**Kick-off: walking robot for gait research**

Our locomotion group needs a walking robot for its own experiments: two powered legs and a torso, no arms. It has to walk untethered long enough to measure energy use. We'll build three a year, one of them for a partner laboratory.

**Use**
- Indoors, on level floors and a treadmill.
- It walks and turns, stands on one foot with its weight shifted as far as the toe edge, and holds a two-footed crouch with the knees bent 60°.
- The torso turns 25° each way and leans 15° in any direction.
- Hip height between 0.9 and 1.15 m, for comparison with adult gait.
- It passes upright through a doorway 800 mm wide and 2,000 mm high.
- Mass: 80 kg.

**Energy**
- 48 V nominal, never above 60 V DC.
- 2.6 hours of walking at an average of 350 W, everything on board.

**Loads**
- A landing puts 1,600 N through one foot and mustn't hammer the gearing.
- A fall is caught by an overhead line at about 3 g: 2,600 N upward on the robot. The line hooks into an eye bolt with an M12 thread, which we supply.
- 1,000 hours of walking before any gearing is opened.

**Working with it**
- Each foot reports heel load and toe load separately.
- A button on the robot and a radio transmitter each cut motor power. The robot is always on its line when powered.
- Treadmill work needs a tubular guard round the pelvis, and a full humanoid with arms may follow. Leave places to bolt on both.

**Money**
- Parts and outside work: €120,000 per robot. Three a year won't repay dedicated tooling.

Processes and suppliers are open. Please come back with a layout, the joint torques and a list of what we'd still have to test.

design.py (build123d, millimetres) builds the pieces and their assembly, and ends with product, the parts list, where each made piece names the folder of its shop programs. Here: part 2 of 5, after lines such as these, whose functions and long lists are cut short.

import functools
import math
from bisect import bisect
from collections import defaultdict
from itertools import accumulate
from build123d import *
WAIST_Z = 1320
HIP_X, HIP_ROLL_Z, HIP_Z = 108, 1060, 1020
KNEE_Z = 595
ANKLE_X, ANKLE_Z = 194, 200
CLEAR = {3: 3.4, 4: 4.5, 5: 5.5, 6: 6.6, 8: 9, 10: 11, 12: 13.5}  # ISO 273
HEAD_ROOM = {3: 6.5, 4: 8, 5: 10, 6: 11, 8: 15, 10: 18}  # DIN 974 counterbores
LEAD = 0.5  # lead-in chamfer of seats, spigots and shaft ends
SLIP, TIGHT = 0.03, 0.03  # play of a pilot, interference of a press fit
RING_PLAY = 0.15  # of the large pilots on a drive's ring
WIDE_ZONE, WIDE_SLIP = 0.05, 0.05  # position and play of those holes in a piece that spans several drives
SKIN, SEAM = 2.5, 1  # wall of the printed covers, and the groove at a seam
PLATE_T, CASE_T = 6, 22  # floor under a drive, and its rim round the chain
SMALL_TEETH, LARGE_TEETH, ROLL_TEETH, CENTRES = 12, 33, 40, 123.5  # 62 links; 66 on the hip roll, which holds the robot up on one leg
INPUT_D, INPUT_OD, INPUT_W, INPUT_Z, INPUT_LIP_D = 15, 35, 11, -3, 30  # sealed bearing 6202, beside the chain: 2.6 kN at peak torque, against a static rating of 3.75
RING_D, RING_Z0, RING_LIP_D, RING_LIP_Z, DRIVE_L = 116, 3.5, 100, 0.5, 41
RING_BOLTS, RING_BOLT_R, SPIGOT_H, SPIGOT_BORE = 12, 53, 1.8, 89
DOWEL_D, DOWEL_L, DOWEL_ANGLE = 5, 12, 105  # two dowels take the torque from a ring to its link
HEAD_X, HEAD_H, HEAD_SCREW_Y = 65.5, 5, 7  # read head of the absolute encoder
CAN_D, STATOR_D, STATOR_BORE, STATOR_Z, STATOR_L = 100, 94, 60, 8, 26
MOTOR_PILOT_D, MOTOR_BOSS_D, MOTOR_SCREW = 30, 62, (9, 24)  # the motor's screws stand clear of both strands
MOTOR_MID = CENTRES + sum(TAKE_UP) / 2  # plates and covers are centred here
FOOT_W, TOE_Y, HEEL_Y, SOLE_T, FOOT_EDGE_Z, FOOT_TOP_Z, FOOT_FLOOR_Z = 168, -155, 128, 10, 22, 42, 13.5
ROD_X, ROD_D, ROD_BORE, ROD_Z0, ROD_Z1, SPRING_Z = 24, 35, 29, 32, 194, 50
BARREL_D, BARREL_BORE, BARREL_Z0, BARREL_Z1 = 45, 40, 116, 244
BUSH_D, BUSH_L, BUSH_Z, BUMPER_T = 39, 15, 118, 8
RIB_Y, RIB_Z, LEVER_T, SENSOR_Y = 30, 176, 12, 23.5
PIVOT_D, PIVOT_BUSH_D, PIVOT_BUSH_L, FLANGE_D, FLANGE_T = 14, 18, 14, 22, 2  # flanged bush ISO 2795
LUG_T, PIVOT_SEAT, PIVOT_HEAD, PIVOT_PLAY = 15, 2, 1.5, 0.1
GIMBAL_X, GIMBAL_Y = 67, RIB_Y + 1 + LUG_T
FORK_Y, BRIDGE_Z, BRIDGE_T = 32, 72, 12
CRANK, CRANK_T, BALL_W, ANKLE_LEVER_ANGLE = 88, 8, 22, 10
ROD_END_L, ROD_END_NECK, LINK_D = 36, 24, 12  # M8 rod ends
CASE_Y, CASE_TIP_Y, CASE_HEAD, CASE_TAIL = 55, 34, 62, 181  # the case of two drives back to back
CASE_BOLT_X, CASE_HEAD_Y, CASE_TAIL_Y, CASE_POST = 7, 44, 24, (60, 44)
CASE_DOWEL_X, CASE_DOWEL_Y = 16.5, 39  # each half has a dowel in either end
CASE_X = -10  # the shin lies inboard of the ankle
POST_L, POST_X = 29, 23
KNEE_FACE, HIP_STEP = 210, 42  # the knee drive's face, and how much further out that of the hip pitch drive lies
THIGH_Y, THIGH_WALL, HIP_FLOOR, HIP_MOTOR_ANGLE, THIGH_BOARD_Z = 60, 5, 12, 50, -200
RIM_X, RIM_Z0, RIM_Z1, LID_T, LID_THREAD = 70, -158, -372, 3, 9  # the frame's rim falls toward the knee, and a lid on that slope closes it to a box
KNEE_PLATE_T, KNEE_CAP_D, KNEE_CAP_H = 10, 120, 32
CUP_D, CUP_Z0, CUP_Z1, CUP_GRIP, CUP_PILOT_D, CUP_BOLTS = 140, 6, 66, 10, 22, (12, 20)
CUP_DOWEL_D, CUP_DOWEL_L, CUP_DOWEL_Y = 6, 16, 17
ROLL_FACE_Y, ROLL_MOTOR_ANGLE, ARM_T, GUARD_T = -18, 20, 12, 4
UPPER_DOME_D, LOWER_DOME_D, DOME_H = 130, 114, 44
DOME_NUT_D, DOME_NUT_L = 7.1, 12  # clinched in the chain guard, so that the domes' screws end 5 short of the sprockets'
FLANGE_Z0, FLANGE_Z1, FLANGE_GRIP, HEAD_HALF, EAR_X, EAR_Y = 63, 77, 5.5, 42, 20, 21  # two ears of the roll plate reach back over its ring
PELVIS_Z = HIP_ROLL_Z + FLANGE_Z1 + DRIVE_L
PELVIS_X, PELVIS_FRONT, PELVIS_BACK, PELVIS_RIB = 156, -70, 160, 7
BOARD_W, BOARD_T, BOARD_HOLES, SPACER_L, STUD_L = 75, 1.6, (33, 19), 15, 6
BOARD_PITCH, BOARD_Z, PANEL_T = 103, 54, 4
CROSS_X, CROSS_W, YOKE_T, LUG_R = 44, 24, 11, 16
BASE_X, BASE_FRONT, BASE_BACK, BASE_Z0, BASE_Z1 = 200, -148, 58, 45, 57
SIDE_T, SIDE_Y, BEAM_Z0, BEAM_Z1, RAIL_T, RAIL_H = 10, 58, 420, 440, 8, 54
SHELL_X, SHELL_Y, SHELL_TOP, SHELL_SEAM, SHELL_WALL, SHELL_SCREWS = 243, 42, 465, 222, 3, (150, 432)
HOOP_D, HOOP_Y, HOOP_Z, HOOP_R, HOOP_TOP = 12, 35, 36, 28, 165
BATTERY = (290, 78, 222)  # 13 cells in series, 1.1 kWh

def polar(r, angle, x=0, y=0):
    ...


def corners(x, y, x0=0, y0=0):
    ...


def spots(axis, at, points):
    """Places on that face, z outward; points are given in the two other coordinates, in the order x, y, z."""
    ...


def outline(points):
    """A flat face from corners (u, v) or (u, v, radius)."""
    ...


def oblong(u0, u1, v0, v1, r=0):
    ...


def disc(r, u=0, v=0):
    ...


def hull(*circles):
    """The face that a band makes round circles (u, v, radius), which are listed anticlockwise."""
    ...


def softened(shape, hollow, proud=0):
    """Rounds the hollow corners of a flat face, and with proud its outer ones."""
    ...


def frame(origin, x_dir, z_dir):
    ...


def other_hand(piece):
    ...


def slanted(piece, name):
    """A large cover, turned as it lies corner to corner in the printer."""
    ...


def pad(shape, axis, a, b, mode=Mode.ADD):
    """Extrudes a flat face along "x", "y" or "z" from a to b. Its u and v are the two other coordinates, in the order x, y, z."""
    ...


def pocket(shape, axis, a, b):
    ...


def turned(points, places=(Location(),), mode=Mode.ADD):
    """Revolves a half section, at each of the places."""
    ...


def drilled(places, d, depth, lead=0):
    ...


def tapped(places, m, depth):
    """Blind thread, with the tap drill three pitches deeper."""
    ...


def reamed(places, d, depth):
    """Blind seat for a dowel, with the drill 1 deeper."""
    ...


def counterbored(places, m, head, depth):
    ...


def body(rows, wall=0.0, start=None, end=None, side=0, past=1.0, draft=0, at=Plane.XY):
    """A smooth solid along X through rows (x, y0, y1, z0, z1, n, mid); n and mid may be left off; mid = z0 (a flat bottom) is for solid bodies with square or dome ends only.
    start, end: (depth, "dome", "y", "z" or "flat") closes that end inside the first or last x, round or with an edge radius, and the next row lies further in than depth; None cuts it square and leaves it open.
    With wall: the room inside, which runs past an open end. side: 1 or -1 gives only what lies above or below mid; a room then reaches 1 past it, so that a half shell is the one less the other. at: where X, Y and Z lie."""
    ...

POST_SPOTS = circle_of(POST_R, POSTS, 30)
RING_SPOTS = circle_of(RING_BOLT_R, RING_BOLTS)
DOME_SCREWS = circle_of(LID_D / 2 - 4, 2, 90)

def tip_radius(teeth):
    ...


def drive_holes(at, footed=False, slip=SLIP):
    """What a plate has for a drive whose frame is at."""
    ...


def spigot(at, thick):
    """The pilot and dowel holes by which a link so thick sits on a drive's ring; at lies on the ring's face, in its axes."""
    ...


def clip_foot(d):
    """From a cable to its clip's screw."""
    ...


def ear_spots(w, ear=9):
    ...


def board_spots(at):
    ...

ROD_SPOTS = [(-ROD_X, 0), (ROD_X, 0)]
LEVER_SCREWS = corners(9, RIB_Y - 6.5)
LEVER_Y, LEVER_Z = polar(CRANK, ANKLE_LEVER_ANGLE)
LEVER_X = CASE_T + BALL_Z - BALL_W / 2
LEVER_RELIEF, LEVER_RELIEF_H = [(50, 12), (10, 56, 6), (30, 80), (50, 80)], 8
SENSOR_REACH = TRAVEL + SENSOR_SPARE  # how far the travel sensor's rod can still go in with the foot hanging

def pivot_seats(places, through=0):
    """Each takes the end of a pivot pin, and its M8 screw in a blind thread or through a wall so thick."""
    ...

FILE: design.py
def make_ankle_lever():
    """Closes the barrels, seats the springs and bumpers, and takes both push rods"""
    top, z, r, neck = BARREL_Z1 + LEVER_T, ANKLE_Z + LEVER_Z, 11, 20
    half = [(LEVER_X, z - r, 2), (LEVER_X, z + r, 2), (neck, z + r, 5.5), (neck, BARREL_Z1)]
    rib = [(neck - 7, RIB_Y + 0.5, 3), (neck - 7, LEVER_Y - r, 5.5), (neck, LEVER_Y - r), (neck, LEVER_Y)]
    with BuildPart() as part:
        pad(hull((-ROD_X, 0, BARREL_D / 2), (*LEVER_SCREWS[0], 6.5), (*LEVER_SCREWS[2], 6.5), (ROD_X, 0, BARREL_D / 2), (neck - 6, LEVER_Y - r, 6), (6 - neck, LEVER_Y - r, 6)), "z", BARREL_Z1, top)
        pad(oblong(-neck, neck, LEVER_Y - r, LEVER_Y + r), "z", BARREL_Z1, top)
        pad(outline(half + [(-p[0], *p[1:]) for p in half[::-1]]), "y", LEVER_Y - r, LEVER_Y + r)
        pad(outline(rib + [(-p[0], *p[1:]) for p in rib[::-1]]), "z", BARREL_Z1 - 8, BARREL_Z1)
        pocket(oblong(-ROD_X - BARREL_D, ROD_X + BARREL_D, RIB_Y + 8, LEVER_Y + r), "z", top - 3, top)  # clears the fork with the toes down
        for side in (-1, 1):  # and with the foot rolled as well
            pocket(outline([(side * u, *rest) for u, *rest in LEVER_RELIEF]), "z", top - LEVER_RELIEF_H, top)
        drilled(spots("-z", BARREL_Z1, ROD_SPOTS), BARREL_BORE, BUMPER_T)
        drilled(spots("+z", top, LEVER_SCREWS), CLEAR[6], LEVER_T)
        tapped(spots("+x", LEVER_X, [(LEVER_Y, z)]) + spots("-x", -LEVER_X, [(LEVER_Y, z)]), 8, 15)
    return part.part


def make_travel_sensor():
    mouth = FOOT_TOP_Z + 6 + SENSOR_REACH
    with BuildPart() as part:
        turned([(2.55, mouth), (6.5, mouth, 1), (6.5, RIB_Z), (3, RIB_Z), (3, RIB_Z + 7), (0, RIB_Z + 7), (0, RIB_Z - 2), (2.55, RIB_Z - 2)])
    return part.part


def make_travel_sensor_rod():
    """It stands 3 in from its outer stop, so that the bumpers take the blow when the foot springs out."""
    tip = RIB_Z - 2 - SENSOR_REACH
    with BuildPart() as part:
        turned([(0, FOOT_TOP_Z - 7), (2, FOOT_TOP_Z - 7), (2, FOOT_TOP_Z), (5, FOOT_TOP_Z), (5, FOOT_TOP_Z + 6), (2.5, FOOT_TOP_Z + 6), (2.5, tip), (0, tip)])
    return part.part


# ======== Ankle, about its middle
FORK_SCREWS = corners(CASE_BOLT_X, CASE_TAIL_Y, CASE_X)
FORK_DOWELS = [(CASE_X + side * CASE_DOWEL_X, side * CASE_TAIL_Y) for side in (-1, 1)]
# Small screws close the oil holes of the bushes
GIMBAL_PLUGS = [at for axis, z in (("-z", -22), ("+z", 22)) for at in spots(axis, z, [(0, side * (GIMBAL_Y - LUG_T / 2)) for side in (-1, 1)])]
FORK_PLUGS = [at for axis, y in (("-y", 1.5 - LUG_R), ("+y", LUG_R - 1.5)) for at in spots(axis, y, [(side * (GIMBAL_X + 1 + LUG_T / 2), 0) for side in (-1, 1)])]


def oil_holes(places, depth):
    drilled([at * Pos(0, 0, 3) for at in places], 6.5, 3)
    drilled(places, 3, depth)  # M3


def octagon(x, y, cut, r):
    return outline([(x - cut, -y, r), (x, cut - y, r), (x, y - cut, r), (x - cut, y, r), (cut - x, y, r), (-x, y - cut, r), (-x, cut - y, r), (cut - x, -y, r)])


def make_ankle_gimbal():
    wall, tall, low = 12.5, 23, 11
    diamond = [(-GIMBAL_X, -low), (-50, -low, 20), (0, -tall - 1, 30), (50, -low, 20), (GIMBAL_X, -low)]
    with BuildPart() as part:
        pad(octagon(GIMBAL_X, GIMBAL_Y, 27, 4), "z", -tall, tall)
        pad(outline(diamond + [(-p[0], -p[1], *p[2:]) for p in diamond]), "y", -GIMBAL_Y, GIMBAL_Y, Mode.INTERSECT)
        pocket(octagon(GIMBAL_X - wall, GIMBAL_Y - LUG_T, 16.5, 9), "z", -tall, tall)
        for side in (-1, 1):  # a boss stands round each pivot
            pocket(oblong(-GIMBAL_X, GIMBAL_X, -tall - 1, tall + 1) - disc(17), "y", *sorted((side * GIMBAL_Y, side * (GIMBAL_Y - 1.5))))
        drilled(spots("-y", -GIMBAL_Y, [(0, 0)]) + spots("+y", GIMBAL_Y, [(0, 0)]), PIVOT_BUSH_D - TIGHT, LUG_T, LEAD)
        oil_holes(GIMBAL_PLUGS, 14)
        pivot_seats(spots("-x", -GIMBAL_X, [(0, 0)]) + spots("+x", GIMBAL_X, [(0, 0)]), wall)
    return part.part


def make_ankle_fork():
    inner, outer, top = GIMBAL_X + 1, GIMBAL_X + 1 + LUG_T, BRIDGE_Z + BRIDGE_T
    half = [(32, BRIDGE_Z, 25), (inner, 42, 25), (inner, -LUG_R), (outer, -LUG_R), (outer, 36, 40), (52, top, 12)]
    with BuildPart() as part:
        pad(outline(half + [(-p[0], *p[1:]) for p in half[::-1]]), "y", -FORK_Y, FORK_Y)
        pad(hull((0, 0, LUG_R - 1), (FORK_Y - 10, 52, 10), (FORK_Y - 10, top + 10, 10), (10 - FORK_Y, top + 10, 10), (10 - FORK_Y, 52, 10)), "x", -outer, outer, Mode.INTERSECT)
        drilled(spots("-x", -outer, [(0, 0)]) + spots("+x", outer, [(0, 0)]), PIVOT_BUSH_D - TIGHT, LUG_T, LEAD)
        pocket(hull((0, 29, 6), (8, 46, 6), (-8, 46, 6)), "x", -outer, outer)  # a window in each leg
        oil_holes(FORK_PLUGS, 7)
        counterbored(spots("-z", BRIDGE_Z - 4, FORK_SCREWS), 6, 10, BRIDGE_T + 4)
        reamed(spots("+z", top, FORK_DOWELS), DOWEL_D, DOWEL_L / 2 + 1)
    return part.part


# ======== Two drives back to back, with cranks and push rods: in each shin and in the torso
CASE_JOINS = [(42, 48.5), (82, 48.5)]  # a plain hole at +y meets a thread at -y of the other half
CASE_DOWELS = [(93, -48.5), (93, 48.5)]  # they keep the ends of both halves in one plane
CASE_ENDS = spots("-x", -CASE_HEAD, [(CASE_DOWEL_Y, CASE_DOWEL_X - CASE_T)]) + spots("+x", CASE_TAIL, [(CASE_TAIL_Y, CASE_DOWEL_X - CASE_T)])
HEAD_DOWELS = [(side * CASE_DOWEL_X, side * CASE_DOWEL_Y) for side in (-1, 1)]
CASE_BOARDS = (-20, 99)  # along the case's edge; their plugs clear the cover's posts
SERVICE_HOLES, SERVICE_D = [(65.5, -25), (65.5, 25)], 20  # over both strands, for oil, the connecting link and a check of the slack
SHIN_DRIVE_Z = BRIDGE_Z + BRIDGE_T + CASE_TAIL  # above the ankle
ANKLE_ROD_L, WAIST_ROD_L = math.hypot(SHIN_DRIVE_Z, CASE_X), BASE_Z1 + CASE_HEAD


def make_drive_case():
    wall, knee = 5, 139
    half = [(-CASE_HEAD, CASE_Y, 3), (knee, CASE_Y, 20), (CASE_TAIL, CASE_TIP_Y - 2, 3)]
    room = [(wall - CASE_HEAD, CASE_DOWEL_Y - 5.5, 5.5), (19 - CASE_HEAD, CASE_DOWEL_Y - 5.5, 3), (19 - CASE_HEAD, CASE_Y - wall, 5.5), (28, CASE_Y - wall, 6), (36, 41.5, 4), (48, 41.5, 4), (54, CASE_Y - wall, 6), (69, CASE_Y - wall, 6), (76, 41.5, 4),
            (97, 41.5, 4), (108, CASE_Y - wall, 6), (knee - 2, CASE_Y - wall, 6), (CASE_TAIL - 19, 36, 5.5), (CASE_TAIL - 19, CASE_TAIL_Y - 7, 3), (CASE_TAIL - wall, CASE_TAIL_Y - 7, 5.5)]
    bolt_z = CASE_BOLT_X - CASE_T
    with BuildPart() as part:
        pad(outline(half + [(u, -v, r) for u, v, r in half[::-1]]), "z", -CASE_T, 0)
        pocket(outline(room + [(u, -v, r) for u, v, r in room[::-1]]), "z", -CASE_T, -PLATE_T)
        drive_holes(Location(), footed=True)
        drilled(spots("+z", 0, SERVICE_HOLES), SERVICE_D, PLATE_T)
        for side in (-1, 1):
            pocket(hull((-39, side * 18, 10), (-30, side * 36, 9)), "z", -PLATE_T, 0)
        counterbored(spots("+z", 0, CASE_JOINS), 5, 10, CASE_T)
        tapped(spots("-z", -CASE_T, [(u, -v) for u, v in CASE_JOINS]), 5, 10)
        reamed(spots("-z", -CASE_T, CASE_DOWELS) + CASE_ENDS, DOWEL_D, DOWEL_L / 2 + 0.5)
        drilled(spots("+z", 0, [(CASE_POST[0], side * CASE_POST[1]) for side in (-1, 1)]), CLEAR[4], PLATE_T)
        tapped(spots("-x", -CASE_HEAD, [(side * CASE_HEAD_Y, bolt_z) for side in (-1, 1)]) + spots("+x", CASE_TAIL, [(side * CASE_TAIL_Y, bolt_z) for side in (-1, 1)]), 6, 12)
        holes = [(u + side * BOARD_HOLES[0], BOARD_HOLES[1] - CASE_T) for u in CASE_BOARDS for side in (-1, 1)]
        tapped(spots("+y", CASE_Y, holes) + spots("-y", -CASE_Y, holes), 3, STUD_L + 1)
    return part.part


def make_service_plug():
    r = SERVICE_D / 2
    with BuildPart() as part:
        turned([(0, 1.5), (r + 1.5, 1.5), (r + 1.5, 0), (r, 0), (r, -PLATE_T), (r + 0.4, -PLATE_T), (r - 0.5, -PLATE_T - 1.5), (r - 2, -PLATE_T - 1.5), (r - 2, 0), (0, 0)])
    return part.part


def make_crank():
    top = DRIVE_L + CRANK_T
    with BuildPart() as part:
        pad(hull((0, 0, RING_D / 2), (CRANK, 0, 12)), "z", DRIVE_L, top)
        spigot(Pos(0, 0, DRIVE_L), CRANK_T)
        pocket(disc(43), "z", DRIVE_L + 2.5, top)
        drilled(spots("+z", top, RING_SPOTS[1::2]), CLEAR[5], CRANK_T)
        drilled(spots("+z", top, [(CRANK, 0)]), 8.1, CRANK_T)
    return part.part


def push_rod(length):
    """Between two rod ends whose balls are length apart; M8 in both ends."""
    end = length - ROD_END_NECK
    with BuildPart() as part:
        turned([(0, ROD_END_NECK), (LINK_D / 2, ROD_END_NECK, LEAD), (LINK_D / 2, end, LEAD), (0, end)])
        tapped(spots("-z", ROD_END_NECK, [(0, 0)]) + spots("+z", end, [(0, 0)]), 8, 16)
    return part.part


def make_ankle_push_rod():
    return push_rod(ANKLE_ROD_L)


def make_waist_push_rod():
    return push_rod(WAIST_ROD_L)


def make_cover_post():
    with BuildPart() as part:
        pad(oblong(-6, 6, -6, 6, 1), "z", 0, POST_L)
        tapped(spots("-z", 0, [(0, 0)]), 4, 8)
        drilled(spots("+y", 6, [(0, POST_X)]), 3, 12)  # M3
    return part.part


# ======== Knee and shin; x is measured from the middle of the shin's case, z from the knee
SHIN_X = ANKLE_X + CASE_X
CASE_TOP = ANKLE_Z + SHIN_DRIVE_Z + CASE_HEAD - KNEE_Z
KNEE_RING = frame((KNEE_FACE - SHIN_X, 0, 0), (0, 0, 1), (-1, 0, 0))
SADDLE_Y, SADDLE_SCREW = 53, (0, -58)
SHIN_POST_Z = CASE_TOP - CASE_HEAD - CASE_POST[0]
SHIN_COVER_SCREWS = spots("-y", -SADDLE_Y, [SADDLE_SCREW]) + spots("-y", -CASE_POST[1] - 6, [(side * (CASE_T + POST_X), SHIN_POST_Z) for side in (-1, 1)])
# Rows of the shin cover: height below the knee, inner and outer side, back and front (as -y), fullness, widest line
SHIN_ROWS = [(24, -78, 80, -70, 80, 2.7, 5), (55, -88, 83, -72, 92, 2.7, 5), (95, -93, 86, -75, 103, 2.7, 5), (145, -94, 90, -75, 110, 2.7, 5), (190, -92, 93, -75, 110, 2.7, 5), (240, -85, 90, -72, 105, 2.7, 5),
             (295, -72, 80, -60, 94, 2.7, 8), (325, -60, 71, -40, 85, 2.6, 20), (343, -44, 58, -10, 76, 2.4, 35), (355, -16, 34, 30, 66, 2.2, 48)]
CONDUIT_D, SHIN_CONDUIT = 22, Pos(96, 8, -100) * Rot(0, 10, 0)


def make_knee_bracket():
    x0 = KNEE_FACE - SHIN_X - DRIVE_L
    block = oblong(-SADDLE_Y, SADDLE_Y, CASE_TOP, -20)
    with BuildPart() as part:
        pad(softened(disc(RING_D / 2 - 0.5) + block, 8, 2), "x", x0 - KNEE_PLATE_T, x0)
        pad(softened(oblong(-SADDLE_Y, SADDLE_Y, CASE_TOP, -34) - disc(THIGH_Y + 1.5), 0, 1) & oblong(-SADDLE_Y, SADDLE_Y, CASE_TOP, 0, 2), "x", x0, CASE_T)
        spigot(KNEE_RING * Pos(0, 0, DRIVE_L), KNEE_PLATE_T)
        pocket(disc(42) - disc(7), "x", x0 - KNEE_PLATE_T, x0 - 4)
        drilled([KNEE_RING * Pos(*p, DRIVE_L + KNEE_PLATE_T) for p in RING_SPOTS[::2]], CLEAR[5], KNEE_PLATE_T)
        drilled(spots("-x", x0 - KNEE_PLATE_T, [(0, 0)]), 4, KNEE_PLATE_T)  # M4
        counterbored(spots("+z", -30, corners(CASE_BOLT_X, CASE_HEAD_Y)), 6, -CASE_TOP - 30 - 11, -CASE_TOP - 30)
        reamed(spots("-z", CASE_TOP, HEAD_DOWELS), DOWEL_D, DOWEL_L / 2 + 1)
        tapped(spots("-y", -SADDLE_Y, [SADDLE_SCREW]) + spots("+y", SADDLE_Y, [SADDLE_SCREW]), 3, 8)
    return part.part


def dome(r, skirt, high, shoulder, wall=0):
    """A round cover about z with its rim at -skirt: an arc across its crown, and a tighter one at its shoulder."""
    r, high, shoulder = r - wall, high - wall, shoulder - wall
    start = high - shoulder - 0.16 * (r - shoulder)
    with BuildPart(mode=Mode.PRIVATE) as part:
        with BuildSketch(Plane.XZ):
            with BuildLine():
                Polyline((0, high), (0, -skirt), (r, -skirt), (r, start))
                turn = polar(shoulder, 90 - 2 * math.degrees(math.atan(0.16)), r - shoulder, start)
                arc = ThreePointArc((r, start), polar(shoulder, 35, r - shoulder, start), turn)
                TangentArc((0, high), turn, tangent=(1, 0))
            make_face()
        revolve(axis=Axis.Z)
    return part.part


def dome_screw(at, m, high, grip=3):
    """A boss from a cover's wall down to what it is screwed to at the place at, and the well for the screw."""
    pad_at(at, m + 7.5, high)
    counterbored([at * Pos(0, 0, high + 30)], m, high + 30 - grip, high + 30)


def pad_at(at, d, high):
    turned([(0, 0), (d / 2, 0), (d / 2, high), (0, high)], [at])


def make_knee_cap():
    """z = 0 is the bracket's inner face; x points up the leg."""
    high, r = KNEE_CAP_H - KNEE_PLATE_T, KNEE_CAP_D / 2
    with BuildPart() as part:
        add(dome(r, KNEE_PLATE_T - 0.5, high, 14))
        add(dome(r, KNEE_PLATE_T, high, 14, 2), mode=Mode.SUBTRACT)
        pocket(oblong(-r - 1, -14, -r, r), "z", -KNEE_PLATE_T, 0.3)
        dome_screw(Location(), 4, high - 1, 17)
    return part.part


@functools.cache
def make_shin_cover_left():
    at = Plane((0, 0, 0), x_dir=(0, 0, -1), z_dir=(0, -1, 0))
    skin, room = body(SHIN_ROWS, at=at), body(SHIN_ROWS, SKIN, at=at)
    back = outline([(-20, -10), (-20, -27, 8), (30, -66, 25), (34, -200, 90), (-38, -308, 30), (-52, -362), (120, -362), (120, -10)])
    with BuildPart() as part:
        add(skin)
        turned([(0, -75), (3, -75), (CONDUIT_D / 2 + 3, -15), (CONDUIT_D / 2 + 3, 0, 1), (0, 0)], [SHIN_CONDUIT])  # the conduit's socket
        add(room, mode=Mode.SUBTRACT)
        pocket(back, "x", -120, 130)
        pocket(disc(THIGH_Y + 8), "x", 60, 130)  # clears the thigh cover
        drilled([SHIN_CONDUIT * Pos(0, 0, 1)], CONDUIT_D + 0.4, 16)
        drilled([SHIN_CONDUIT * Pos(0, 0, -10) * Rot(0, 25, 0)], 18, 45)  # the plugs pass through it
        for place in SHIN_COVER_SCREWS:
            wall_boss(place, skin)
    return part.part


def wall_boss(at, skin, grip=4):
    """A boss from the place at out to a cover's skin, with the well for an M3 screw."""
    way = Plane(at).z_dir
    high = max((p - at.position).dot(way) for p, _ in skin.find_intersection_points(Axis(at.position, way)))
    pad_at(at, 10, high - 2)
    counterbored([at * Pos(0, 0, high + 6)], 3, high + 6 - grip, high + 6)


def make_shin_cover_right():
    return other_hand(make_shin_cover_left())


# ======== Thigh; x is measured from the knee drive's face, z from the hip pitch axis
THIGH_L = HIP_Z - KNEE_Z
HIP_MOTOR = polar(MOTOR_MID, HIP_MOTOR_ANGLE - 90)
HIP_DRIVE = frame((HIP_STEP, 0, 0), (0, *HIP_MOTOR), (-1, 0, 0))
KNEE_DRIVE = frame((0, 0, -THIGH_L), (0, 0, 1), (-1, 0, 0))
THIGH_BOARDS = {side: frame((0, 0, THIGH_BOARD_Z), (0, side, 0), (-side, 0, 0)) for side in (1, -1)}
THIGH_WINDOW = (-18, -135)  # for the cables
LID = frame((RIM_X, 0, RIM_Z0), (CASE_T - RIM_X, 0, RIM_Z1 - RIM_Z0), (RIM_Z0 - RIM_Z1, 0, CASE_T - RIM_X))  # its x runs down the slope
LID_L, LID_SCREW_Y = math.hypot(RIM_X - CASE_T, RIM_Z0 - RIM_Z1), THIGH_Y - 4.5
LID_BOLTS = [(10, -LID_SCREW_Y), (10, 75), *[(s, side * LID_SCREW_Y) for s in (60, 110, 160, 210) for side in (-1, 1)]]
LEG_SPLITTER, LEG_SPLITTER_AT, LID_CLIP, LID_WELL = (70, 26, 20, 3), Pos(48, 0, LID_T) * Rot(0, 0, 90), Pos(112, 22, LID_T) * Rot(0, 0, 90), (184, -10)
HIP_GUARD, HIP_GUARD_SCREWS = HIP_DRIVE * spots("-z", HIP_STEP - RIM_X, [(0, 0)])[0], [(u, side * v) for u, v in ((22, 44), (82, 37)) for side in (-1, 1)]
HIP_GUARD_CLIP = Pos(71, 0, LID_T)
COVER_WELLS = [HIP_GUARD * Pos(0, 0, LID_T), LID * Pos(*LID_WELL, LID_T)]
OUTER_SCREWS, INNER_SCREWS = [(64, -127), (45, -238)], [(13, -131), (11, -241)]
REAR_SCREWS = [(45, -238), (11, -241)]
# Rows of the thigh covers: height below the hip, front and back, inner and outer side, fullness, the edge on the frame
OUTER_ROWS = [(-66, -12, 22, 50, 74, 3, 53), (-60, -30, 42, 50, 83, 3, 53), (-46, -47, 62, 50, 93, 3, 53), (-24, -59, 86, 50, 104, 3, 53), (5, -63, 112, 50, 114, 3, 54), (44, -63, 135, 50, 124, 3.1, 57), (82, -63, 141, 50, 130, 3.2, 61),
              (127, -63, 122, 50, 132, 3.2, 57), (170, -63, 88, 40, 128, 3.2, 51), (209, -63, 68, 30, 122, 3.1, 44), (250, -63, 63, 30, 115, 3, 36), (291, -63, 63, 20, 106, 3, 28), (346, -63, 63, 10, 88, 3, 17),
              (385, -63, 63, 5, 77, 3, 11), (425, -63, 63, 5, 70, 3, 9), (450, -58, 58, 5, 66, 3, 9), (470, -45, 45, 5, 60, 3, 9), (483, -27, 27, 5, 50, 3, 9), (489, -9, 9, 5, 36, 3, 9)]
INNER_ROWS = [(107, -63, 63, 8, 30, 4, 24), (112, -63, 63, -14, 30, 4, 24), (124, -63, 63, -42, 30, 3.8, 24), (140, -63, 63, -65, 30, 3.6, 24), (162, -63, 63, -74, 30, 3.5, 24), (236, -63, 63, -67, 30, 3.5, 23),
              (291, -63, 63, -58, 30, 4, 19), (346, -63, 63, -49, 30, 4, 12), (363, -63, 63, -45, 30, 4, 10)]
HIP_BAND, KNEE_BAND, BAND_END_Y = [(0, -27), (92, -27, 8), (92, 80), (0, 80)], [(0, -500), (52, -500), (52, -328, 10), (0, -328)], 70
SCOOP, SCOOP_DEPTH = [(-80, -100), (-80, -165, 10), (-45, -198, 45), (2, -190, 8), (2, -100)], 1  # the inner cover's front is set back under the hip
ALONG_THIGH = Plane((0, 0, 0), x_dir=(0, 0, -1), z_dir=(1, 0, 0))
HIP_CONDUIT = frame((92, 90, -10), (1, 0, 0), (0, 0.7, 0.7))
HIP_LOOP, LOOP_D = frame((68, 32, 50), (1, 0, 0), (0, 0.2, 1)), 13
KNEE_CONDUIT = frame((76, 26, -362), (1, 0, 0), (0.12, 0, -1))


def thigh_outline(inset=0):
    y = THIGH_Y - inset
    lobe = hull((0, 0, y - 5), (5 - THIGH_Y + 25, -40, 30 - inset), (-30, -190, 30 - inset), (30, -190, 30 - inset), (*HIP_MOTOR, 36 - inset))
    return softened(lobe + hull((0, -150, y), (0, -THIGH_L, y)), 60)


def hip_room(extra=0):
    """What the hip cup and the hip motor's dome need on the frame's inner side."""
    return softened(disc(CUP_D / 2 + 2.5 + extra) + disc(CAN_D / 2 + 7.5 + extra, *HIP_MOTOR) + outline([(-100, 0), (0, -20), HIP_MOTOR, (200, HIP_MOTOR[1]), (200, 100), (-100, 100)]), 14 - extra)


@functools.cache
def make_thigh_frame_left():
    rim = outline([(0, 80), (0, -THIGH_L - 70), (CASE_T, -THIGH_L - 70), (CASE_T, RIM_Z1), (RIM_X, RIM_Z0), (RIM_X, 26), (56, 55), (56, 80)])
    bosses = [hull(*[(*tuple((LID * Pos(*p, z)).position)[1:], 5) for z in (0, -10)]) for p in LID_BOLTS]
    cheeks = [hull((side * 62, 64 - THIGH_L, 20), (side * 62, 8 - THIGH_L, 20)) for side in (-1, 1)]  # the walls thicken beside the knee's sprocket
    with BuildPart() as part:
        pad(thigh_outline(), "x", 0, RIM_X)
        pad(rim, "y", -100, 200, Mode.INTERSECT)
        pocket(hip_room(), "x", 0, HIP_STEP)
        pocket(hull((0, 0, 39), (*HIP_MOTOR, 26)), "x", HIP_STEP + HIP_FLOOR, RIM_X)  # the chain runs in a trough, whose sides stiffen the neck under the hip
        pocket(softened(thigh_outline(THIGH_WALL) & disc(CAN_D / 2, *HIP_MOTOR), 0, 9), "x", HIP_STEP + PLATE_T, RIM_X)
        pocket(softened(thigh_outline(THIGH_WALL) - hip_room(THIGH_WALL) - bosses - cheeks, 0, 9), "x", PLATE_T, RIM_X)
        drive_holes(HIP_DRIVE, slip=WIDE_SLIP)
        # The floor under the hip drive carries the robot's weight across; the screws' heads are sunk in it
        for points, d in (([(0, 0)], INPUT_LIP_D), (POST_SPOTS, HEAD_ROOM[6]), ([(HEAD_X, -HEAD_SCREW_Y), (HEAD_X, HEAD_SCREW_Y)], HEAD_ROOM[3])):
            drilled([HIP_DRIVE * Pos(*p, -PLATE_T) for p in points], d, HIP_FLOOR - PLATE_T)
        tapped([HIP_GUARD * Pos(*p) for p in HIP_GUARD_SCREWS], 3, 7)
        tapped([LID * Pos(*p) for p in LID_BOLTS], 4, LID_THREAD)
        drive_holes(KNEE_DRIVE, slip=WIDE_SLIP)
        pocket(oblong(-22, 22, THIGH_BOARD_Z - 58, THIGH_BOARD_Z + 10, 11), "x", 0, PLATE_T)
        pocket(hull((THIGH_WINDOW[0] - 14, THIGH_WINDOW[1], 16), (THIGH_WINDOW[0] + 22, THIGH_WINDOW[1], 16)), "x", 0, PLATE_T)
        drilled(board_spots(THIGH_BOARDS[1]), 3, PLATE_T)  # M3
        drilled(spots("-y", -THIGH_Y, OUTER_SCREWS + INNER_SCREWS) + spots("+y", THIGH_Y, REAR_SCREWS), 3, THIGH_WALL)  # M3
    return part.part

def make_thigh_frame_right():
    return other_hand(make_thigh_frame_left())


def make_thigh_lid():
    """Flat; it is turned over for the right leg"""
    y, motor = THIGH_Y - 0.5, (THIGH_L - MOTOR_MID + RIM_Z0) / (RIM_Z0 - RIM_Z1) * LID_L
    with BuildPart() as part:
        pad(outline([(1, -y, 3), (LID_L - 1, -y, 3), (LID_L - 1, y, 3), (50, y, 40), (10, 80, 6), (1, 80, 3)]), "z", 0, LID_T)
        drilled(spots("+z", LID_T, LID_BOLTS), CLEAR[4], LID_T)
        drilled(spots("+z", LID_T, corners(*MOTOR_SCREW, motor)), 11, LID_T)  # a key reaches the knee motor's screws
        drilled(spots("+z", LID_T, [(92, -8)]), 16, LID_T)  # the shin's bus cable
        pocket(oblong(41, 55, -28, 28, 5), "z", 0, LID_T)
        drilled([LID_CLIP * Pos(clip_foot(9), 0), Pos(*LID_WELL, LID_T), *[LEG_SPLITTER_AT * Pos(*p) for p in ear_spots(LEG_SPLITTER[0])]], 3, LID_T)  # M3
    return part.part


def make_hip_chain_guard():
    """Keeps the leg's cables off the hip pitch chain, and holds the outer cover"""
    with BuildPart() as part:
        pad(hull((8, 0, 50), (76, 0, 43)) + hull((86, 0, 24), (MOTOR_MID, 0, 17)), "z", 0, LID_T)
        drilled(spots("+z", LID_T, HIP_GUARD_SCREWS), CLEAR[3], LID_T)
        drilled(spots("+z", LID_T, [(0, 0), (HIP_GUARD_CLIP.position.X + clip_foot(13), 0)]), 3, LID_T)  # M3
    return part.part


def skin_screws(places):
    """Pads and seats for button screws through a cover that lies on the frame."""
    for at in places:
        pad_at(at, 9, 2)
        drilled([at * Pos(0, 0, 12)], 6.5, 10)
        drilled([at * Pos(0, 0, 2)], CLEAR[3], 2)


@functools.cache
def outer_thigh_skin(wall=SKIN):
    with BuildPart() as part:
        add(body(OUTER_ROWS, side=1, at=ALONG_THIGH))
        add(body(shrunk(OUTER_ROWS, 1, wall), side=1, at=ALONG_THIGH), mode=Mode.SUBTRACT)
    return part.part


@functools.cache
def make_outer_thigh_cover_left():
    with BuildPart() as part:
        add(outer_thigh_skin())
        for band in (HIP_BAND, KNEE_BAND):
            pocket(outline(band), "y", -100, BAND_END_Y)
        with BuildPart(mode=Mode.SUBTRACT):  # a groove marks each band's seam
            for band in (HIP_BAND, KNEE_BAND):
                pad(Face(outline(band).outer_wire().offset_2d(SEAM)), "y", -100, BAND_END_Y + SEAM)
            add(body(shrunk(OUTER_ROWS, 1, SEAM), side=1, at=ALONG_THIGH), mode=Mode.SUBTRACT)
        drilled([HIP_CONDUIT * Pos(0, 0, 30), KNEE_CONDUIT * Pos(0, 0, 45)], CONDUIT_D + 0.4, 70)
        skin_screws(spots("-y", -THIGH_Y, OUTER_SCREWS) + spots("+y", THIGH_Y, REAR_SCREWS[:1]))
        for at in COVER_WELLS:
            wall_boss(at, outer_thigh_skin())
    return slanted(part.part, "Outer thigh cover left")


def rim_band(band, wall=SKIN, holes=()):
    """The strip of the outer cover that lies round a sprocket; it is printed apart and bonded in."""
    with BuildPart() as part:
        add(outer_thigh_skin(wall))
        pad(outline(band), "y", -100, BAND_END_Y, Mode.INTERSECT)
        for at in holes:
            drilled([at * Pos(0, 0, 25)], LOOP_D + 0.6, 45)
    return part.part


def make_hip_band_left():
    return rim_band(HIP_BAND, 4, [HIP_LOOP])


def make_hip_band_right():
    return other_hand(make_hip_band_left())


def make_knee_band_left():
    return rim_band(KNEE_BAND)


def make_knee_band_right():
    return other_hand(make_knee_band_left())


def shrunk(rows, side, wall=SKIN):
    """The rows of the room in a half shell whose ends close by themselves: each outline is set in by the wall, square to itself."""
    out = []
    for k, row in enumerate(rows):
        a, b = rows[max(k - 1, 0)], rows[min(k + 1, len(rows) - 1)]
        lean = [math.atan2(sign * (b[i] - a[i]), b[0] - a[0]) for i, sign in ((1, -1), (2, 1), (4 if side > 0 else 3, side))]
        shift = wall * (1 if k == 0 else -1 if k == len(rows) - 1 else math.sin(max(lean, key=abs)))
        thick = [max(wall / math.cos(t) - shift * math.tan(t), 1) for t in lean]
        low, high = (row[3] - 5, row[4] - thick[2]) if side > 0 else (row[3] + thick[2], row[4] + 5)
        out.append((row[0] + shift, row[1] + thick[0], row[2] - thick[1], low, high, row[5], row[6] - side))
    return out


def make_outer_thigh_cover_right():
    return other_hand(make_outer_thigh_cover_left())


@functools.cache
def make_inner_thigh_cover_left():
    with BuildPart() as part:
        add(body(INNER_ROWS, side=-1, at=ALONG_THIGH))
        add(body(shrunk(INNER_ROWS, -1), side=-1, at=ALONG_THIGH), mode=Mode.SUBTRACT)
        with BuildPart(mode=Mode.SUBTRACT):
            pad(outline(SCOOP), "y", -100, -20)
            add(body(shrunk(INNER_ROWS, -1, SCOOP_DEPTH), side=-1, at=ALONG_THIGH), mode=Mode.SUBTRACT)
        pocket(thigh_outline(-0.2), "x", -0.3, 40)
        pocket(disc(CAN_D / 2 + 12, *HIP_MOTOR), "x", -40, 40)  # clears the hip motor's dome and passes its cables
        pocket(hull((22, -112, 11), (50, -104, 11)), "x", -22, 1)
        pocket(oblong(-13, 13, -THIGH_L + HEAD_X - 8, -THIGH_L + HEAD_X + 8), "x", -8, 1)  # the read head
        skin_screws(spots("-y", -THIGH_Y, INNER_SCREWS) + spots("+y", THIGH_Y, REAR_SCREWS[1:]))
    return part.part


def make_inner_thigh_cover_right():
    return other_hand(make_inner_thigh_cover_left())


def make_hip_motor_dome():
    """On the motor's lid, in the motor's own axes."""
    r, high = CAN_D / 2 + 4.5, 30
    with BuildPart() as part:
        add(dome(r, DRIVE_L - 1, high, 20))
        add(dome(r, DRIVE_L, high, 20, 2.3), mode=Mode.SUBTRACT)
        pocket(oblong(-r - 1, 8 - r, -14, 14), "z", -DRIVE_L, 7)  # clears the hip cup
        for p in DOME_SCREWS:
            dome_screw(Pos(*p), 3, 16, 4)
        drilled([Pos(0, 0, 8) * Rot(0, 0, a) * spots("+x", r + 1, [(0, 0)])[0] for a in (-120, 120)], 13, 8)  # cable exits
    return part.part


# ======== Hip, from where the yaw and roll axes cross
ROLL_MOTOR = polar(MOTOR_MID, -90 - ROLL_MOTOR_ANGLE)
ROLL_DRIVE = frame((0, ROLL_FACE_Y, 0), (ROLL_MOTOR[0], 0, ROLL_MOTOR[1]), (0, 1, 0))
ROLL_FRONT, ARM_Y = ROLL_FACE_Y - CASE_T, ROLL_FACE_Y + DRIVE_L
CUP_X, PITCH_Z = KNEE_FACE + HIP_STEP - CUP_Z1 - HIP_X, HIP_Z - HIP_ROLL_Z
CUP_SPOTS, CUP_DOWELS = corners(*CUP_BOLTS), [(-CUP_DOWEL_Y, 0), (CUP_DOWEL_Y, 0)]
GUARD_SCREWS = [(36, -43.8), (36, 43.8), (100, -37), (100, 37)]  # in the drive's axes
FLANGE_SCREWS, EAR_SCREWS, FLANGE_DOWELS = [[(side * x, y) for side in (-1, 1)] for x, y in ((22, ROLL_FACE_Y - CASE_T / 2), (33, 12), (36, ROLL_FACE_Y - CASE_T / 2))]
TAIL_SCREWS, TAIL_GRIP = [(-16, 64), (-22, 47)], 12.5  # of the lower dome, about the motor
DOME_NUTS = [(0, 0), (MOTOR_MID, 0)]
YAW_SCREWS = (0, 1, 5, 6, 7, 11)  # those that a driver reaches past the roll drive


def make_hip_cup():
    """In the hip pitch drive's axes, but with x upright."""
    r, seat, floor = CUP_D / 2, (RING_D + RING_PLAY) / 2, CUP_Z1 - 12
    with BuildPart() as part:
        turned([(r - 3, CUP_Z0, LEAD), (r, CUP_Z0, LEAD), (r, DRIVE_L + 2), (42, CUP_Z1), ((CUP_PILOT_D - SLIP) / 2, CUP_Z1), ((CUP_PILOT_D - SLIP) / 2, CUP_Z1 + 3, LEAD), (0, CUP_Z1 + 3), (0, floor), (44, floor, 4), (44, DRIVE_L),
                (seat, DRIVE_L), (seat, DRIVE_L - 6, LEAD), (r - 3, DRIVE_L - 6)])
        counterbored(spots("+z", CUP_Z1, RING_SPOTS), 5, CUP_Z1 - DRIVE_L - CUP_GRIP, CUP_Z1 - DRIVE_L)
        drilled(spots("+z", CUP_Z1, [(z, y) for y, z in CUP_SPOTS]), 8, CUP_Z1 - floor)  # M8
        reamed(spots("+z", CUP_Z1, [(z, y) for y, z in CUP_DOWELS]), CUP_DOWEL_D, CUP_DOWEL_L / 2)
    return part.part


@functools.cache
def make_hip_arm_left():
    half, back = 32, 49
    web = hull((0, 0, RING_D / 2), (back + 5, PITCH_Z - half + 5, 5), (CUP_X - 5, PITCH_Z - half + 5, 5), (CUP_X - 5, PITCH_Z + half - 5, 5))
    with BuildPart() as part:
        pad(web, "y", ARM_Y, ARM_Y + ARM_T)
        pad(softened(oblong(back, CUP_X, PITCH_Z - half, PITCH_Z + half, 5) - disc(RING_D / 2 + 2), 0, 1), "y", -24, ARM_Y)
        spigot(ROLL_DRIVE * Pos(0, 0, DRIVE_L), ARM_T)
        pocket(disc(42), "y", ARM_Y + 3, ARM_Y + ARM_T)
        drilled([ROLL_DRIVE * Pos(*p, DRIVE_L + ARM_T) for p in RING_SPOTS[::2]], CLEAR[5], ARM_T)
        drilled(spots("+x", CUP_X, [(0, PITCH_Z)]), CUP_PILOT_D, 3.5, LEAD)
        reamed(spots("+x", CUP_X, [(y, PITCH_Z) for y, _ in CUP_DOWELS]), CUP_DOWEL_D, CUP_DOWEL_L / 2 + 1)
        counterbored(spots("-x", back - 1, [(y, PITCH_Z + z) for y, z in CUP_SPOTS]), 8, CUP_X - back - 8, CUP_X - back + 1)
    return part.part


def make_hip_arm_right():
    return other_hand(make_hip_arm_left())


def guard_outline(extra=0):
    return hull((0, 0, 50 + extra), (MOTOR_MID, 0, 38 + extra))


@functools.cache
def make_roll_plate_left():
    with BuildPart() as part:
        pad(softened(hull((0, 0, 50), (*ROLL_MOTOR, 38)) + oblong(-HEAD_HALF, HEAD_HALF, 0, FLANGE_Z0), 12, 2), "y", ROLL_FRONT, ROLL_FACE_Y)
        for side in (-1, 1):
            pad(oblong(*sorted((side * EAR_X, side * HEAD_HALF)), 0, FLANGE_Z0, 2) - disc(RING_D / 2 + 2), "y", ROLL_FACE_Y, EAR_Y)
        pocket(hull((0, 0, tip_radius(ROLL_TEETH) + 2.3), (*ROLL_MOTOR, MOTOR_BOSS_D / 2)), "y", ROLL_FRONT, ROLL_FACE_Y - PLATE_T)
        drive_holes(ROLL_DRIVE)
        tapped([ROLL_DRIVE * at for at in spots("-z", -CASE_T, GUARD_SCREWS)], 3, 7)
        tapped(spots("+z", FLANGE_Z0, FLANGE_SCREWS), 8, 17)
        drilled(spots("+z", FLANGE_Z0, EAR_SCREWS), 8, 17)  # M8
        reamed(spots("+z", FLANGE_Z0, FLANGE_DOWELS), CUP_DOWEL_D, CUP_DOWEL_L / 2)
    return part.part


def make_roll_plate_right():
    return other_hand(make_roll_plate_left())


def make_chain_guard():
    """Closes the roll plate and carries both domes"""
    with BuildPart() as part:
        pad(guard_outline(), "z", 0, GUARD_T)
        drilled(spots("+z", GUARD_T, GUARD_SCREWS), CLEAR[3], GUARD_T)
        drilled(spots("+z", GUARD_T, DOME_NUTS), DOME_NUT_D, GUARD_T)
        for x, y in [polar(math.hypot(*p), math.degrees(math.atan2(*p)) - ROLL_MOTOR_ANGLE) for p in TAIL_SCREWS]:
            drilled(spots("+z", GUARD_T, [(MOTOR_MID - x, -y), (MOTOR_MID - x, y)]), 3, GUARD_T)  # M3, for the left or the right dome's tail
        drilled(spots("+z", GUARD_T, [(CENTRES / 2, 0)]), 50, GUARD_T)
    return part.part


def make_yaw_flange():
    with BuildPart() as part:
        pad(disc(RING_D / 2), "z", FLANGE_Z0, FLANGE_Z1)
        spigot(frame((0, 0, FLANGE_Z1), (0, 1, 0), (0, 0, -1)), FLANGE_Z1 - FLANGE_Z0)
        pocket(softened(disc(42) & oblong(-23, 23, -18, 50), 0, 6), "z", FLANGE_Z0 + 4, FLANGE_Z1)
        counterbored(spots("+z", FLANGE_Z1, FLANGE_SCREWS + EAR_SCREWS), 8, FLANGE_Z1 - FLANGE_Z0 - FLANGE_GRIP, FLANGE_Z1 - FLANGE_Z0)
        reamed(spots("-z", FLANGE_Z0, FLANGE_DOWELS), CUP_DOWEL_D, CUP_DOWEL_L / 2 + 1)
        drilled(spots("-z", FLANGE_Z0, [polar(RING_BOLT_R, 90 + 30 * k) for k in YAW_SCREWS]), CLEAR[5], FLANGE_Z1 - FLANGE_Z0)
    return part.part


def centre_screw(high, grip):
    """The boss of a hip dome, which stands on the guard round its clinched standoff."""
    dome_screw(Location(), 4, high, grip)
    drilled(spots("-z", 0, [(0, 0)]), DOME_NUT_D + 0.6, DOME_NUT_L - GUARD_T + 1)


def make_upper_hip_dome():
    """z = 0 is the guard's front; y points up."""
    r = UPPER_DOME_D / 2
    with BuildPart() as part:
        add(dome(r, 0, DOME_H, 36))
        add(dome(r, 1, DOME_H, 36, SKIN), mode=Mode.SUBTRACT)
        pocket(oblong(-r, r, FLANGE_Z0 - 6, r + 1) & oblong(-34, 34, 0, r + 1), "z", 0, 17)  # the yaw flange and its screws
        centre_screw(DOME_H - 1, 36)
    return part.part


@functools.cache
def make_lower_hip_dome_left():
    """About the motor, z = 0 at the guard's front, x outward and y up. Its skirt hides the motor, its tail the leads."""
    r, skirt, high = LOWER_DOME_D / 2, GUARD_T + CASE_T + DRIVE_L, DOME_H - 6
    axis, tail = (-ROLL_MOTOR[0], -ROLL_MOTOR[1]), (-22, 66)
    with BuildPart() as part:
        pad(hull((0, 0, r - 0.5), (*tail, 17)), "z", -skirt + 0.5, 14)
        fillet(part.edges().group_by(Axis.Z)[-1], 9)
        add(dome(r, skirt, high, 28))
        turned([(0, high - 8), (24, high - 8), (24, high - 1), (21, high + 2), (0, high + 3)])
        add(dome(r, skirt + 1, high, 28, SKIN), mode=Mode.SUBTRACT)
        room = hull((0, 0, r - 3.2), (*tail, 14.5))
        pocket(room, "z", -skirt - 1, 0.3)
        pocket(room - disc(UPPER_DOME_D / 2 + SKIN, *axis), "z", 0.3, 8)
        pocket(disc(UPPER_DOME_D / 2 + 0.5, *axis), "z", -1, high + 5)
        pocket(hull((0, 0, 39), (*axis, RING_D / 2 + 3.5)), "z", -skirt - 1, 0.3)
        pocket(oblong(20, 80, 20, 120), "z", -skirt - 1, -GUARD_T - 12)  # the hip arm swings by
        centre_screw(high - 1, 31)
        for p in TAIL_SCREWS:
            dome_screw(Pos(*p), 3, TAIL_GRIP, TAIL_GRIP)
    return part.part


def make_lower_hip_dome_right():
    return other_hand(make_lower_hip_dome_left())


# ======== Pelvis
YAW_DRIVES = {side: frame((side * HIP_X, 0, 0), (0, 1, 0), (0, 0, -1)) for side in (1, -1)}
WAIST_DRIVE = frame((0, 0, PLATE_T), (0, 1, 0), (0, 0, 1))
PANEL_SCREWS = [(x, 2) for x in (-120, -45, 45, 120)]
PELVIS_BOARDS = [frame((k * BOARD_PITCH, PELVIS_FRONT - PANEL_T, BOARD_Z), (1, 0, 0), (0, -1, 0)) for k in (-1, 0, 1)]
SPLITTER, SPLITTER_Y = (110, 22, 22, 4), PELVIS_FRONT + 4.5
GROMMETS, GROMMET_L = [(-53.5, 66), (53.5, 66)], 20  # slots, which pass lugs and plugs
GUARD_LUG_SCREWS = [(-12, 11), (12, 11)]
CHAIN_COVER_SCREWS = [(-44, 60), (44, 60)]
VENT_W, VENT_PITCH = 3, 10
PELVIS_LOW, CHANNEL_X, TRAY_T = 2 - CASE_T, 39, 2  # the waist chain runs in a channel underneath
PELVIS_WEB = 1.5  # the floor is thinned under the hip yaw chains, and stays closed against fingers
TRAY_SCREWS = corners(CHANNEL_X + PELVIS_RIB / 2, 70, 0, 40)


def make_pelvis_plate():
    """Ribbed on both sides, round the three chains."""
    low, near, front = PELVIS_LOW, RING_D / 2 + 2.5, PELVIS_FRONT + 9
    edge = oblong(-PELVIS_X, PELVIS_X, PELVIS_FRONT, PELVIS_BACK, 12)
    with BuildPart() as part:
        pad(edge, "z", low, CASE_T)
        pocket(oblong(-near, near, front, PELVIS_BACK + 30, 12), "z", PLATE_T, CASE_T)
        pocket(oblong(-CHANNEL_X, CHANNEL_X, front, PELVIS_BACK - 6, 12), "z", low, 0)
        for side in (1, -1):
            pocket(oblong(*sorted((side * (near + PELVIS_RIB), side * (PELVIS_X - 7.5))), front, PELVIS_BACK - 8, 12), "z", PLATE_T, CASE_T)
            pocket(oblong(*sorted((side * (CHANNEL_X + PELVIS_RIB), side * (PELVIS_X + 30))), front, PELVIS_BACK + 30, 12), "z", low, 0)
            drive_holes(YAW_DRIVES[side], slip=WIDE_SLIP)
            tapped(spots("+z", CASE_T, [(side * HIP_X + u, v) for u, v in CHAIN_COVER_SCREWS]), 3, 8)
            drilled(spots("+x" if side > 0 else "-x", side * PELVIS_X, GUARD_LUG_SCREWS), 5, 7.5)  # M5
            for y0, y1 in ((-52, -30), (34, 88)):
                for x0, x1 in ((near + PELVIS_RIB + 2, HIP_X - 16), (HIP_X + 16, PELVIS_X - 9)):
                    pocket(oblong(*sorted((side * x0, side * x1)), y0, y1, 8), "z", PELVIS_WEB, PLATE_T)
        drive_holes(WAIST_DRIVE, slip=WIDE_SLIP)
        for p in GROMMETS:
            pocket(grommet_line(6.5, *p), "z", 0, PLATE_T)
        tapped(spots("-z", low, [(u, SPLITTER_Y) for u, _ in ear_spots(SPLITTER[0])]), 4, 9)
        tapped(spots("-z", low, TRAY_SCREWS), 3, 8)
        tapped(spots("-y", PELVIS_FRONT, PANEL_SCREWS), 4, 9)
    return part.part


def make_chain_tray():
    """Keeps fingers and cables out of the waist yaw chain"""
    x = CHANNEL_X + PELVIS_RIB
    with BuildPart() as part:
        pad(oblong(-x, x, PELVIS_FRONT + 16, PELVIS_BACK, 4), "z", 0, TRAY_T)
        drilled(spots("+z", TRAY_T, TRAY_SCREWS), CLEAR[3], TRAY_T)
    return part.part


def grommet_line(r, x=0, y=0):
    return hull((x, y - GROMMET_L / 2, r), (x, y + GROMMET_L / 2, r))


def make_grommet(plate=PLATE_T):
    with BuildPart() as part:
        pad(grommet_line(7), "z", -1, plate + 1)
        pocket(grommet_line(8) - grommet_line(6.5), "z", 0, plate)
        pocket(grommet_line(4.9), "z", -1, plate + 1)
    return part.part


def make_board_panel():
    """Flat: its x is the robot's, its y is up."""
    x, top = BOARD_PITCH + BOARD_W / 2, BOARD_Z + BOARD_HOLES[1] + 8
    with BuildPart() as part:
        pad(oblong(-x, x, -8, top, 5), "z", 0, PANEL_T)
        drilled(spots("+z", PANEL_T, PANEL_SCREWS), CLEAR[4], PANEL_T)
        for k in (-1, 0, 1):
            drilled(board_spots(Pos(k * BOARD_PITCH, BOARD_Z, PANEL_T)), 3, PANEL_T)  # M3
            pocket(oblong(k * BOARD_PITCH - 24, k * BOARD_PITCH + 24, BOARD_Z - 24, BOARD_Z + 16, 6), "z", 0, PANEL_T)
    return part.part


def make_guard_lug():
    """Takes the tubular guard that is fitted for treadmill work; x = 0 is the pelvis's side."""
    with BuildPart() as part:
        pad(outline([(0, 2), (8, 2), (8, 23, 5.5), (30, 27, 6), (30, 52, 6), (12, 62, 6), (0, 40, 6)]), "y", -20, 20)
        drilled(spots("-y", -20, [(20, 34), (20, 47)]), 5.5, 40)
        drilled(spots("+x", 8, GUARD_LUG_SCREWS), CLEAR[5], 8)
    return part.part


def make_chain_cover():
    """Over a hip yaw chain; z = 0 is the top of the pelvis's ribs."""
    half, high = 48, 20
    with BuildPart() as part:
        for wall, mode in ((0, Mode.ADD), (2, Mode.SUBTRACT)):
            with BuildPart(mode=mode) as lid:
                pad(oblong(wall - half, half - wall, PELVIS_FRONT + 6 + wall, PELVIS_BACK - wall, 22 - wall), "z", 0, high - wall)
                fillet(lid.edges().group_by(Axis.Z)[-1], 14 - wall)
        for u, v in CHAIN_COVER_SCREWS:
            pad(oblong(*sorted((u * 0.85, math.copysign(half - 1, u))), v - 6, v + 6), "z", 0, 10)
            counterbored(spots("+z", high, [(u, v)]), 3, high - 4, high)
        drilled(spots("+z", high, [(k * VENT_PITCH, PELVIS_FRONT + 24) for k in range(-2, 3)]), VENT_W, 4)
        for k in range(-2, 3):
            pocket(hull((k * VENT_PITCH, 4, VENT_W / 2), (k * VENT_PITCH, 11, VENT_W / 2)), "y", PELVIS_FRONT, PELVIS_FRONT + 14)
    return part.part


# ======== Waist, about the middle of its cross
YOKE_Z = PELVIS_Z + PLATE_T + DRIVE_L - WAIST_Z
YOKE_SCREWS = range(0, RING_BOLTS, 2)
WAIST_LEVER_SCREWS, LEVER_GRIP = [(-24, -3), (24, -3)], 26
WAIST_TILT = 20  # each way, in pitch and in roll
LUG_SCREWS = [(68, -14), (68, 14)]


def sloped_shoulders(y0, y1):
    """The torso's hoop and base roll over them while it leans back"""
    u, v = polar(LUG_R - 2, 90 - WAIST_TILT)
    for side in (-1, 1):
        ends = [polar(reach, -WAIST_TILT, u, v) for reach in (-4, LEVER_X)]
        pocket(outline([(side * x, z) for x, z in (*ends, (ends[1][0], ends[0][1]))]), "y", y0, y1)


def make_waist_yoke():
    top, inner, wide, tip = YOKE_Z + YOKE_T, GIMBAL_Y - LUG_T, 33, LUG_R - 2
    with BuildPart() as part:
        pad(disc(RING_D / 2), "z", YOKE_Z, top)
        pad(outline([(-GIMBAL_Y, top), (GIMBAL_Y, top), (GIMBAL_Y, tip), (inner, tip), (inner, top + 6), (-inner, top + 6), (-inner, tip), (-GIMBAL_Y, tip)]), "x", -wide, wide)
        for side in (-1, 1):  # the front lug tapers to its pin
            pocket(outline([(side * 10, tip), (side * wide, -42), (side * wide, tip)]), "y", -GIMBAL_Y, -inner)
        sloped_shoulders(inner, GIMBAL_Y)
        spigot(frame((0, 0, YOKE_Z), (0, 1, 0), (0, 0, 1)), YOKE_T)
        pocket(oblong(-16, 16, -66, -30, 7), "y", -GIMBAL_Y, 8 - GIMBAL_Y)
        drilled(spots("-z", YOKE_Z, [polar(RING_BOLT_R, 90 + 30 * k) for k in YOKE_SCREWS]), CLEAR[5], YOKE_T)
        drilled(spots("-y", -GIMBAL_Y, [(0, 0)]) + spots("+y", GIMBAL_Y, [(0, 0)]), PIVOT_BUSH_D - TIGHT, LUG_T, LEAD)
        drilled(spots("+y", GIMBAL_Y, WAIST_LEVER_SCREWS), 8, LUG_T)  # M8
    return part.part


def make_waist_cross():
    w = CROSS_W / 2
    with BuildPart() as part:
        pad(softened(oblong(-CROSS_X, CROSS_X, -w, w) + oblong(-w, w, -RIB_Y, RIB_Y), 8.5, 1), "z", -w, w)
        pivot_seats(spots("-y", -RIB_Y, [(0, 0)]) + spots("+y", RIB_Y, [(0, 0)]) + spots("-x", -CROSS_X, [(0, 0)]) + spots("+x", CROSS_X, [(0, 0)]))
    return part.part


def make_waist_lever():
    """Takes both push rods"""
    r = 11
    half = [(15, CRANK - r - 8, 8.5), (15, GIMBAL_Y), (33, GIMBAL_Y), (33, CRANK - r - 10, 10), (LEVER_X, CRANK - r, 2), (LEVER_X, CRANK + r, 2)]
    with BuildPart() as part:
        pad(outline(half + [(-p[0], *p[1:]) for p in half[::-1]]), "z", -12, 12)
        sloped_shoulders(GIMBAL_Y, GIMBAL_Y + LEVER_GRIP)
        counterbored(spots("+y", CRANK + r, WAIST_LEVER_SCREWS), 8, CRANK + r - GIMBAL_Y - LEVER_GRIP, CRANK + r - GIMBAL_Y)
        tapped(spots("+x", LEVER_X, [(CRANK, 0)]) + spots("-x", -LEVER_X, [(CRANK, 0)]), 8, 15)
    return part.part


def make_torso_lug():
    x0, x1 = CROSS_X + 1, CROSS_X + 1 + LUG_T
    with BuildPart() as part:
        pad(outline([(x0, -LUG_R), (x1, -LUG_R), (x1, 17, 8.5), (78, 27, 4), (78, BASE_Z0), (58, BASE_Z0), (x0, 24, 10)]), "y", -24, 24)
        pad(hull((0, 0, LUG_R - 1), (18, 28, 6), (18, BASE_Z0 + 6, 6), (-18, BASE_Z0 + 6, 6), (-18, 28, 6)), "x", x0, 78, Mode.INTERSECT)
        drilled(spots("+x", x1, [(0, 0)]), PIVOT_BUSH_D - TIGHT, LUG_T, LEAD)
        tapped(spots("+z", BASE_Z0, LUG_SCREWS), 6, 12)
    return part.part


# ======== Torso
SIDE_BASE_SCREWS = [(y, (BASE_Z0 + BASE_Z1) / 2) for y in (-46, 0, 46)]
SIDE_BEAM_SCREWS = [(y, (BEAM_Z0 + BEAM_Z1) / 2) for y in (-21, 21)]
SHOULDER_SCREWS = [(0, 212), (0, 305), (0, 402)]
HOOP_X, HOOP_SCREWS = BASE_X + SIDE_T + SPACER_L + HOOP_D / 2, (105, 140)
SHELL_SCREW_Y = SIDE_Y - 7
RAIL_SCREWS = [(x, BASE_FRONT + RAIL_T / 2) for x in (-140, 0, 140)]
BATTERY_Y = BASE_FRONT + RAIL_T + 1 + BATTERY[1] / 2
BATTERY_SCREWS = corners(BATTERY[0] / 2 + 8, 25, 0, BATTERY_Y)
RACK_Z, RACK_SCREWS = (192, 415), corners(BASE_X + SIDE_T / 2, 100, 0, 302)
# Bought units on the rack: size and screw; x, z, face and turn. Power is on its front (-1), in the order of the current, and signals on its back
UNITS = {"Fuse holder": ((60, 24, 24, 4), (75, 372, -1, 90)), "Contactor": ((50, 44, 52, 4), (-64, 366, -1, 90)), "Power board": ((110, 76, 26, 4), (-134, 245, -1)),
         "Computer": ((150, 100, 42, 4), (110, 362)), "Bus junction": ((60, 30, 20, 4), (-30, 366)), "Stop receiver": ((50, 36, 20, 4), (-145, 362)), "Inertial unit": ((38, 38, 22, 4), (150, 232))}
RACK_BOARDS, RACK_CLIP, RACK_GROMMET = [(43, 245), (-43, 245)], (-150, 146), (-96, 320)
RACK_WINDOWS = [(92, 178, 318, 404), (34, 60, 318, 404), (-178, -90, 215, 275), (86, 190, 264, 302), (-190, -120, 296, 332)]
MAIN_SWITCH_X = -120
# Stop button and charging socket stand in the back shell, 1.5 m above the floor, on a panel that two posts hold off the rack
SERVICE_Y, SERVICE_X, SERVICE_Z, SERVICE_POSTS, SWITCH_D, SWITCH_L = 186, 32, 188, [(-100, 199), (100, 199)], 22, 45
# Rows of the shells: height, half width, depth from the open side
SHELL_ROWS = [(30, 236, 152), (90, 238, 159), (160, 240, 163), (240, 242, 162), (320, 243, 156), (400, 243, 140), (SHELL_TOP, 243, 120)]
WINDOW = [(63, 208, 48), (280, 175), (280, 428), (63, 398, 42)]


def make_torso_base():
    half = [(BASE_X - 8, BASE_FRONT, 3), (BASE_X, -SIDE_Y - 10, 20), (BASE_X, BASE_BACK, 3)]
    with BuildPart() as part:
        pad(outline(half + [(-u, v, r) for u, v, r in half[::-1]]), "z", BASE_Z0, BASE_Z1)
        for side in (-1, 1):
            for u0, u1, v0, v1 in ((6, 70, -134, -62), (76, 142, -134, -62), (164, 186, -134, -62)):
                pocket(oblong(*sorted((side * u0, side * u1)), v0, v1, 9), "z", BASE_Z0, BASE_Z1 - 2.5)
            pocket(oblong(*sorted((side * 86, side * 180)), -52, 43, 9), "z", BASE_Z0, BASE_Z1)  # cables pass here
            pocket(oblong(*sorted((side * 4, side * 48)), -32, 14, 9), "z", BASE_Z0, BASE_Z1)
            pocket(oblong(*sorted((side * 22, side * 80)), -56, -38, 7), "z", BASE_Z0, BASE_Z1)
            counterbored(spots("+z", BASE_Z1, [(side * u, v) for u, v in LUG_SCREWS]), 6, 6, BASE_Z1 - BASE_Z0)
            tapped(spots("+x" if side > 0 else "-x", side * BASE_X, SIDE_BASE_SCREWS), 6, 12)
        counterbored(spots("-z", BASE_Z0, corners(CASE_BOLT_X, CASE_HEAD_Y)), 6, 6, BASE_Z1 - BASE_Z0)
        reamed(spots("+z", BASE_Z1, [(x, -y) for x, y in HEAD_DOWELS]), DOWEL_D, DOWEL_L / 2 + 1)
        tapped(spots("-y", BASE_FRONT, [(side * 128, (BASE_Z0 + BASE_Z1) / 2) for side in (-1, 1)]), 5, 8)  # spare fixing points
        drilled(spots("-z", BASE_Z0, RAIL_SCREWS), CLEAR[4], BASE_Z1 - BASE_Z0)
        drilled(spots("+z", BASE_Z1, BATTERY_SCREWS), 5, BASE_Z1 - BASE_Z0)  # M5
    return part.part
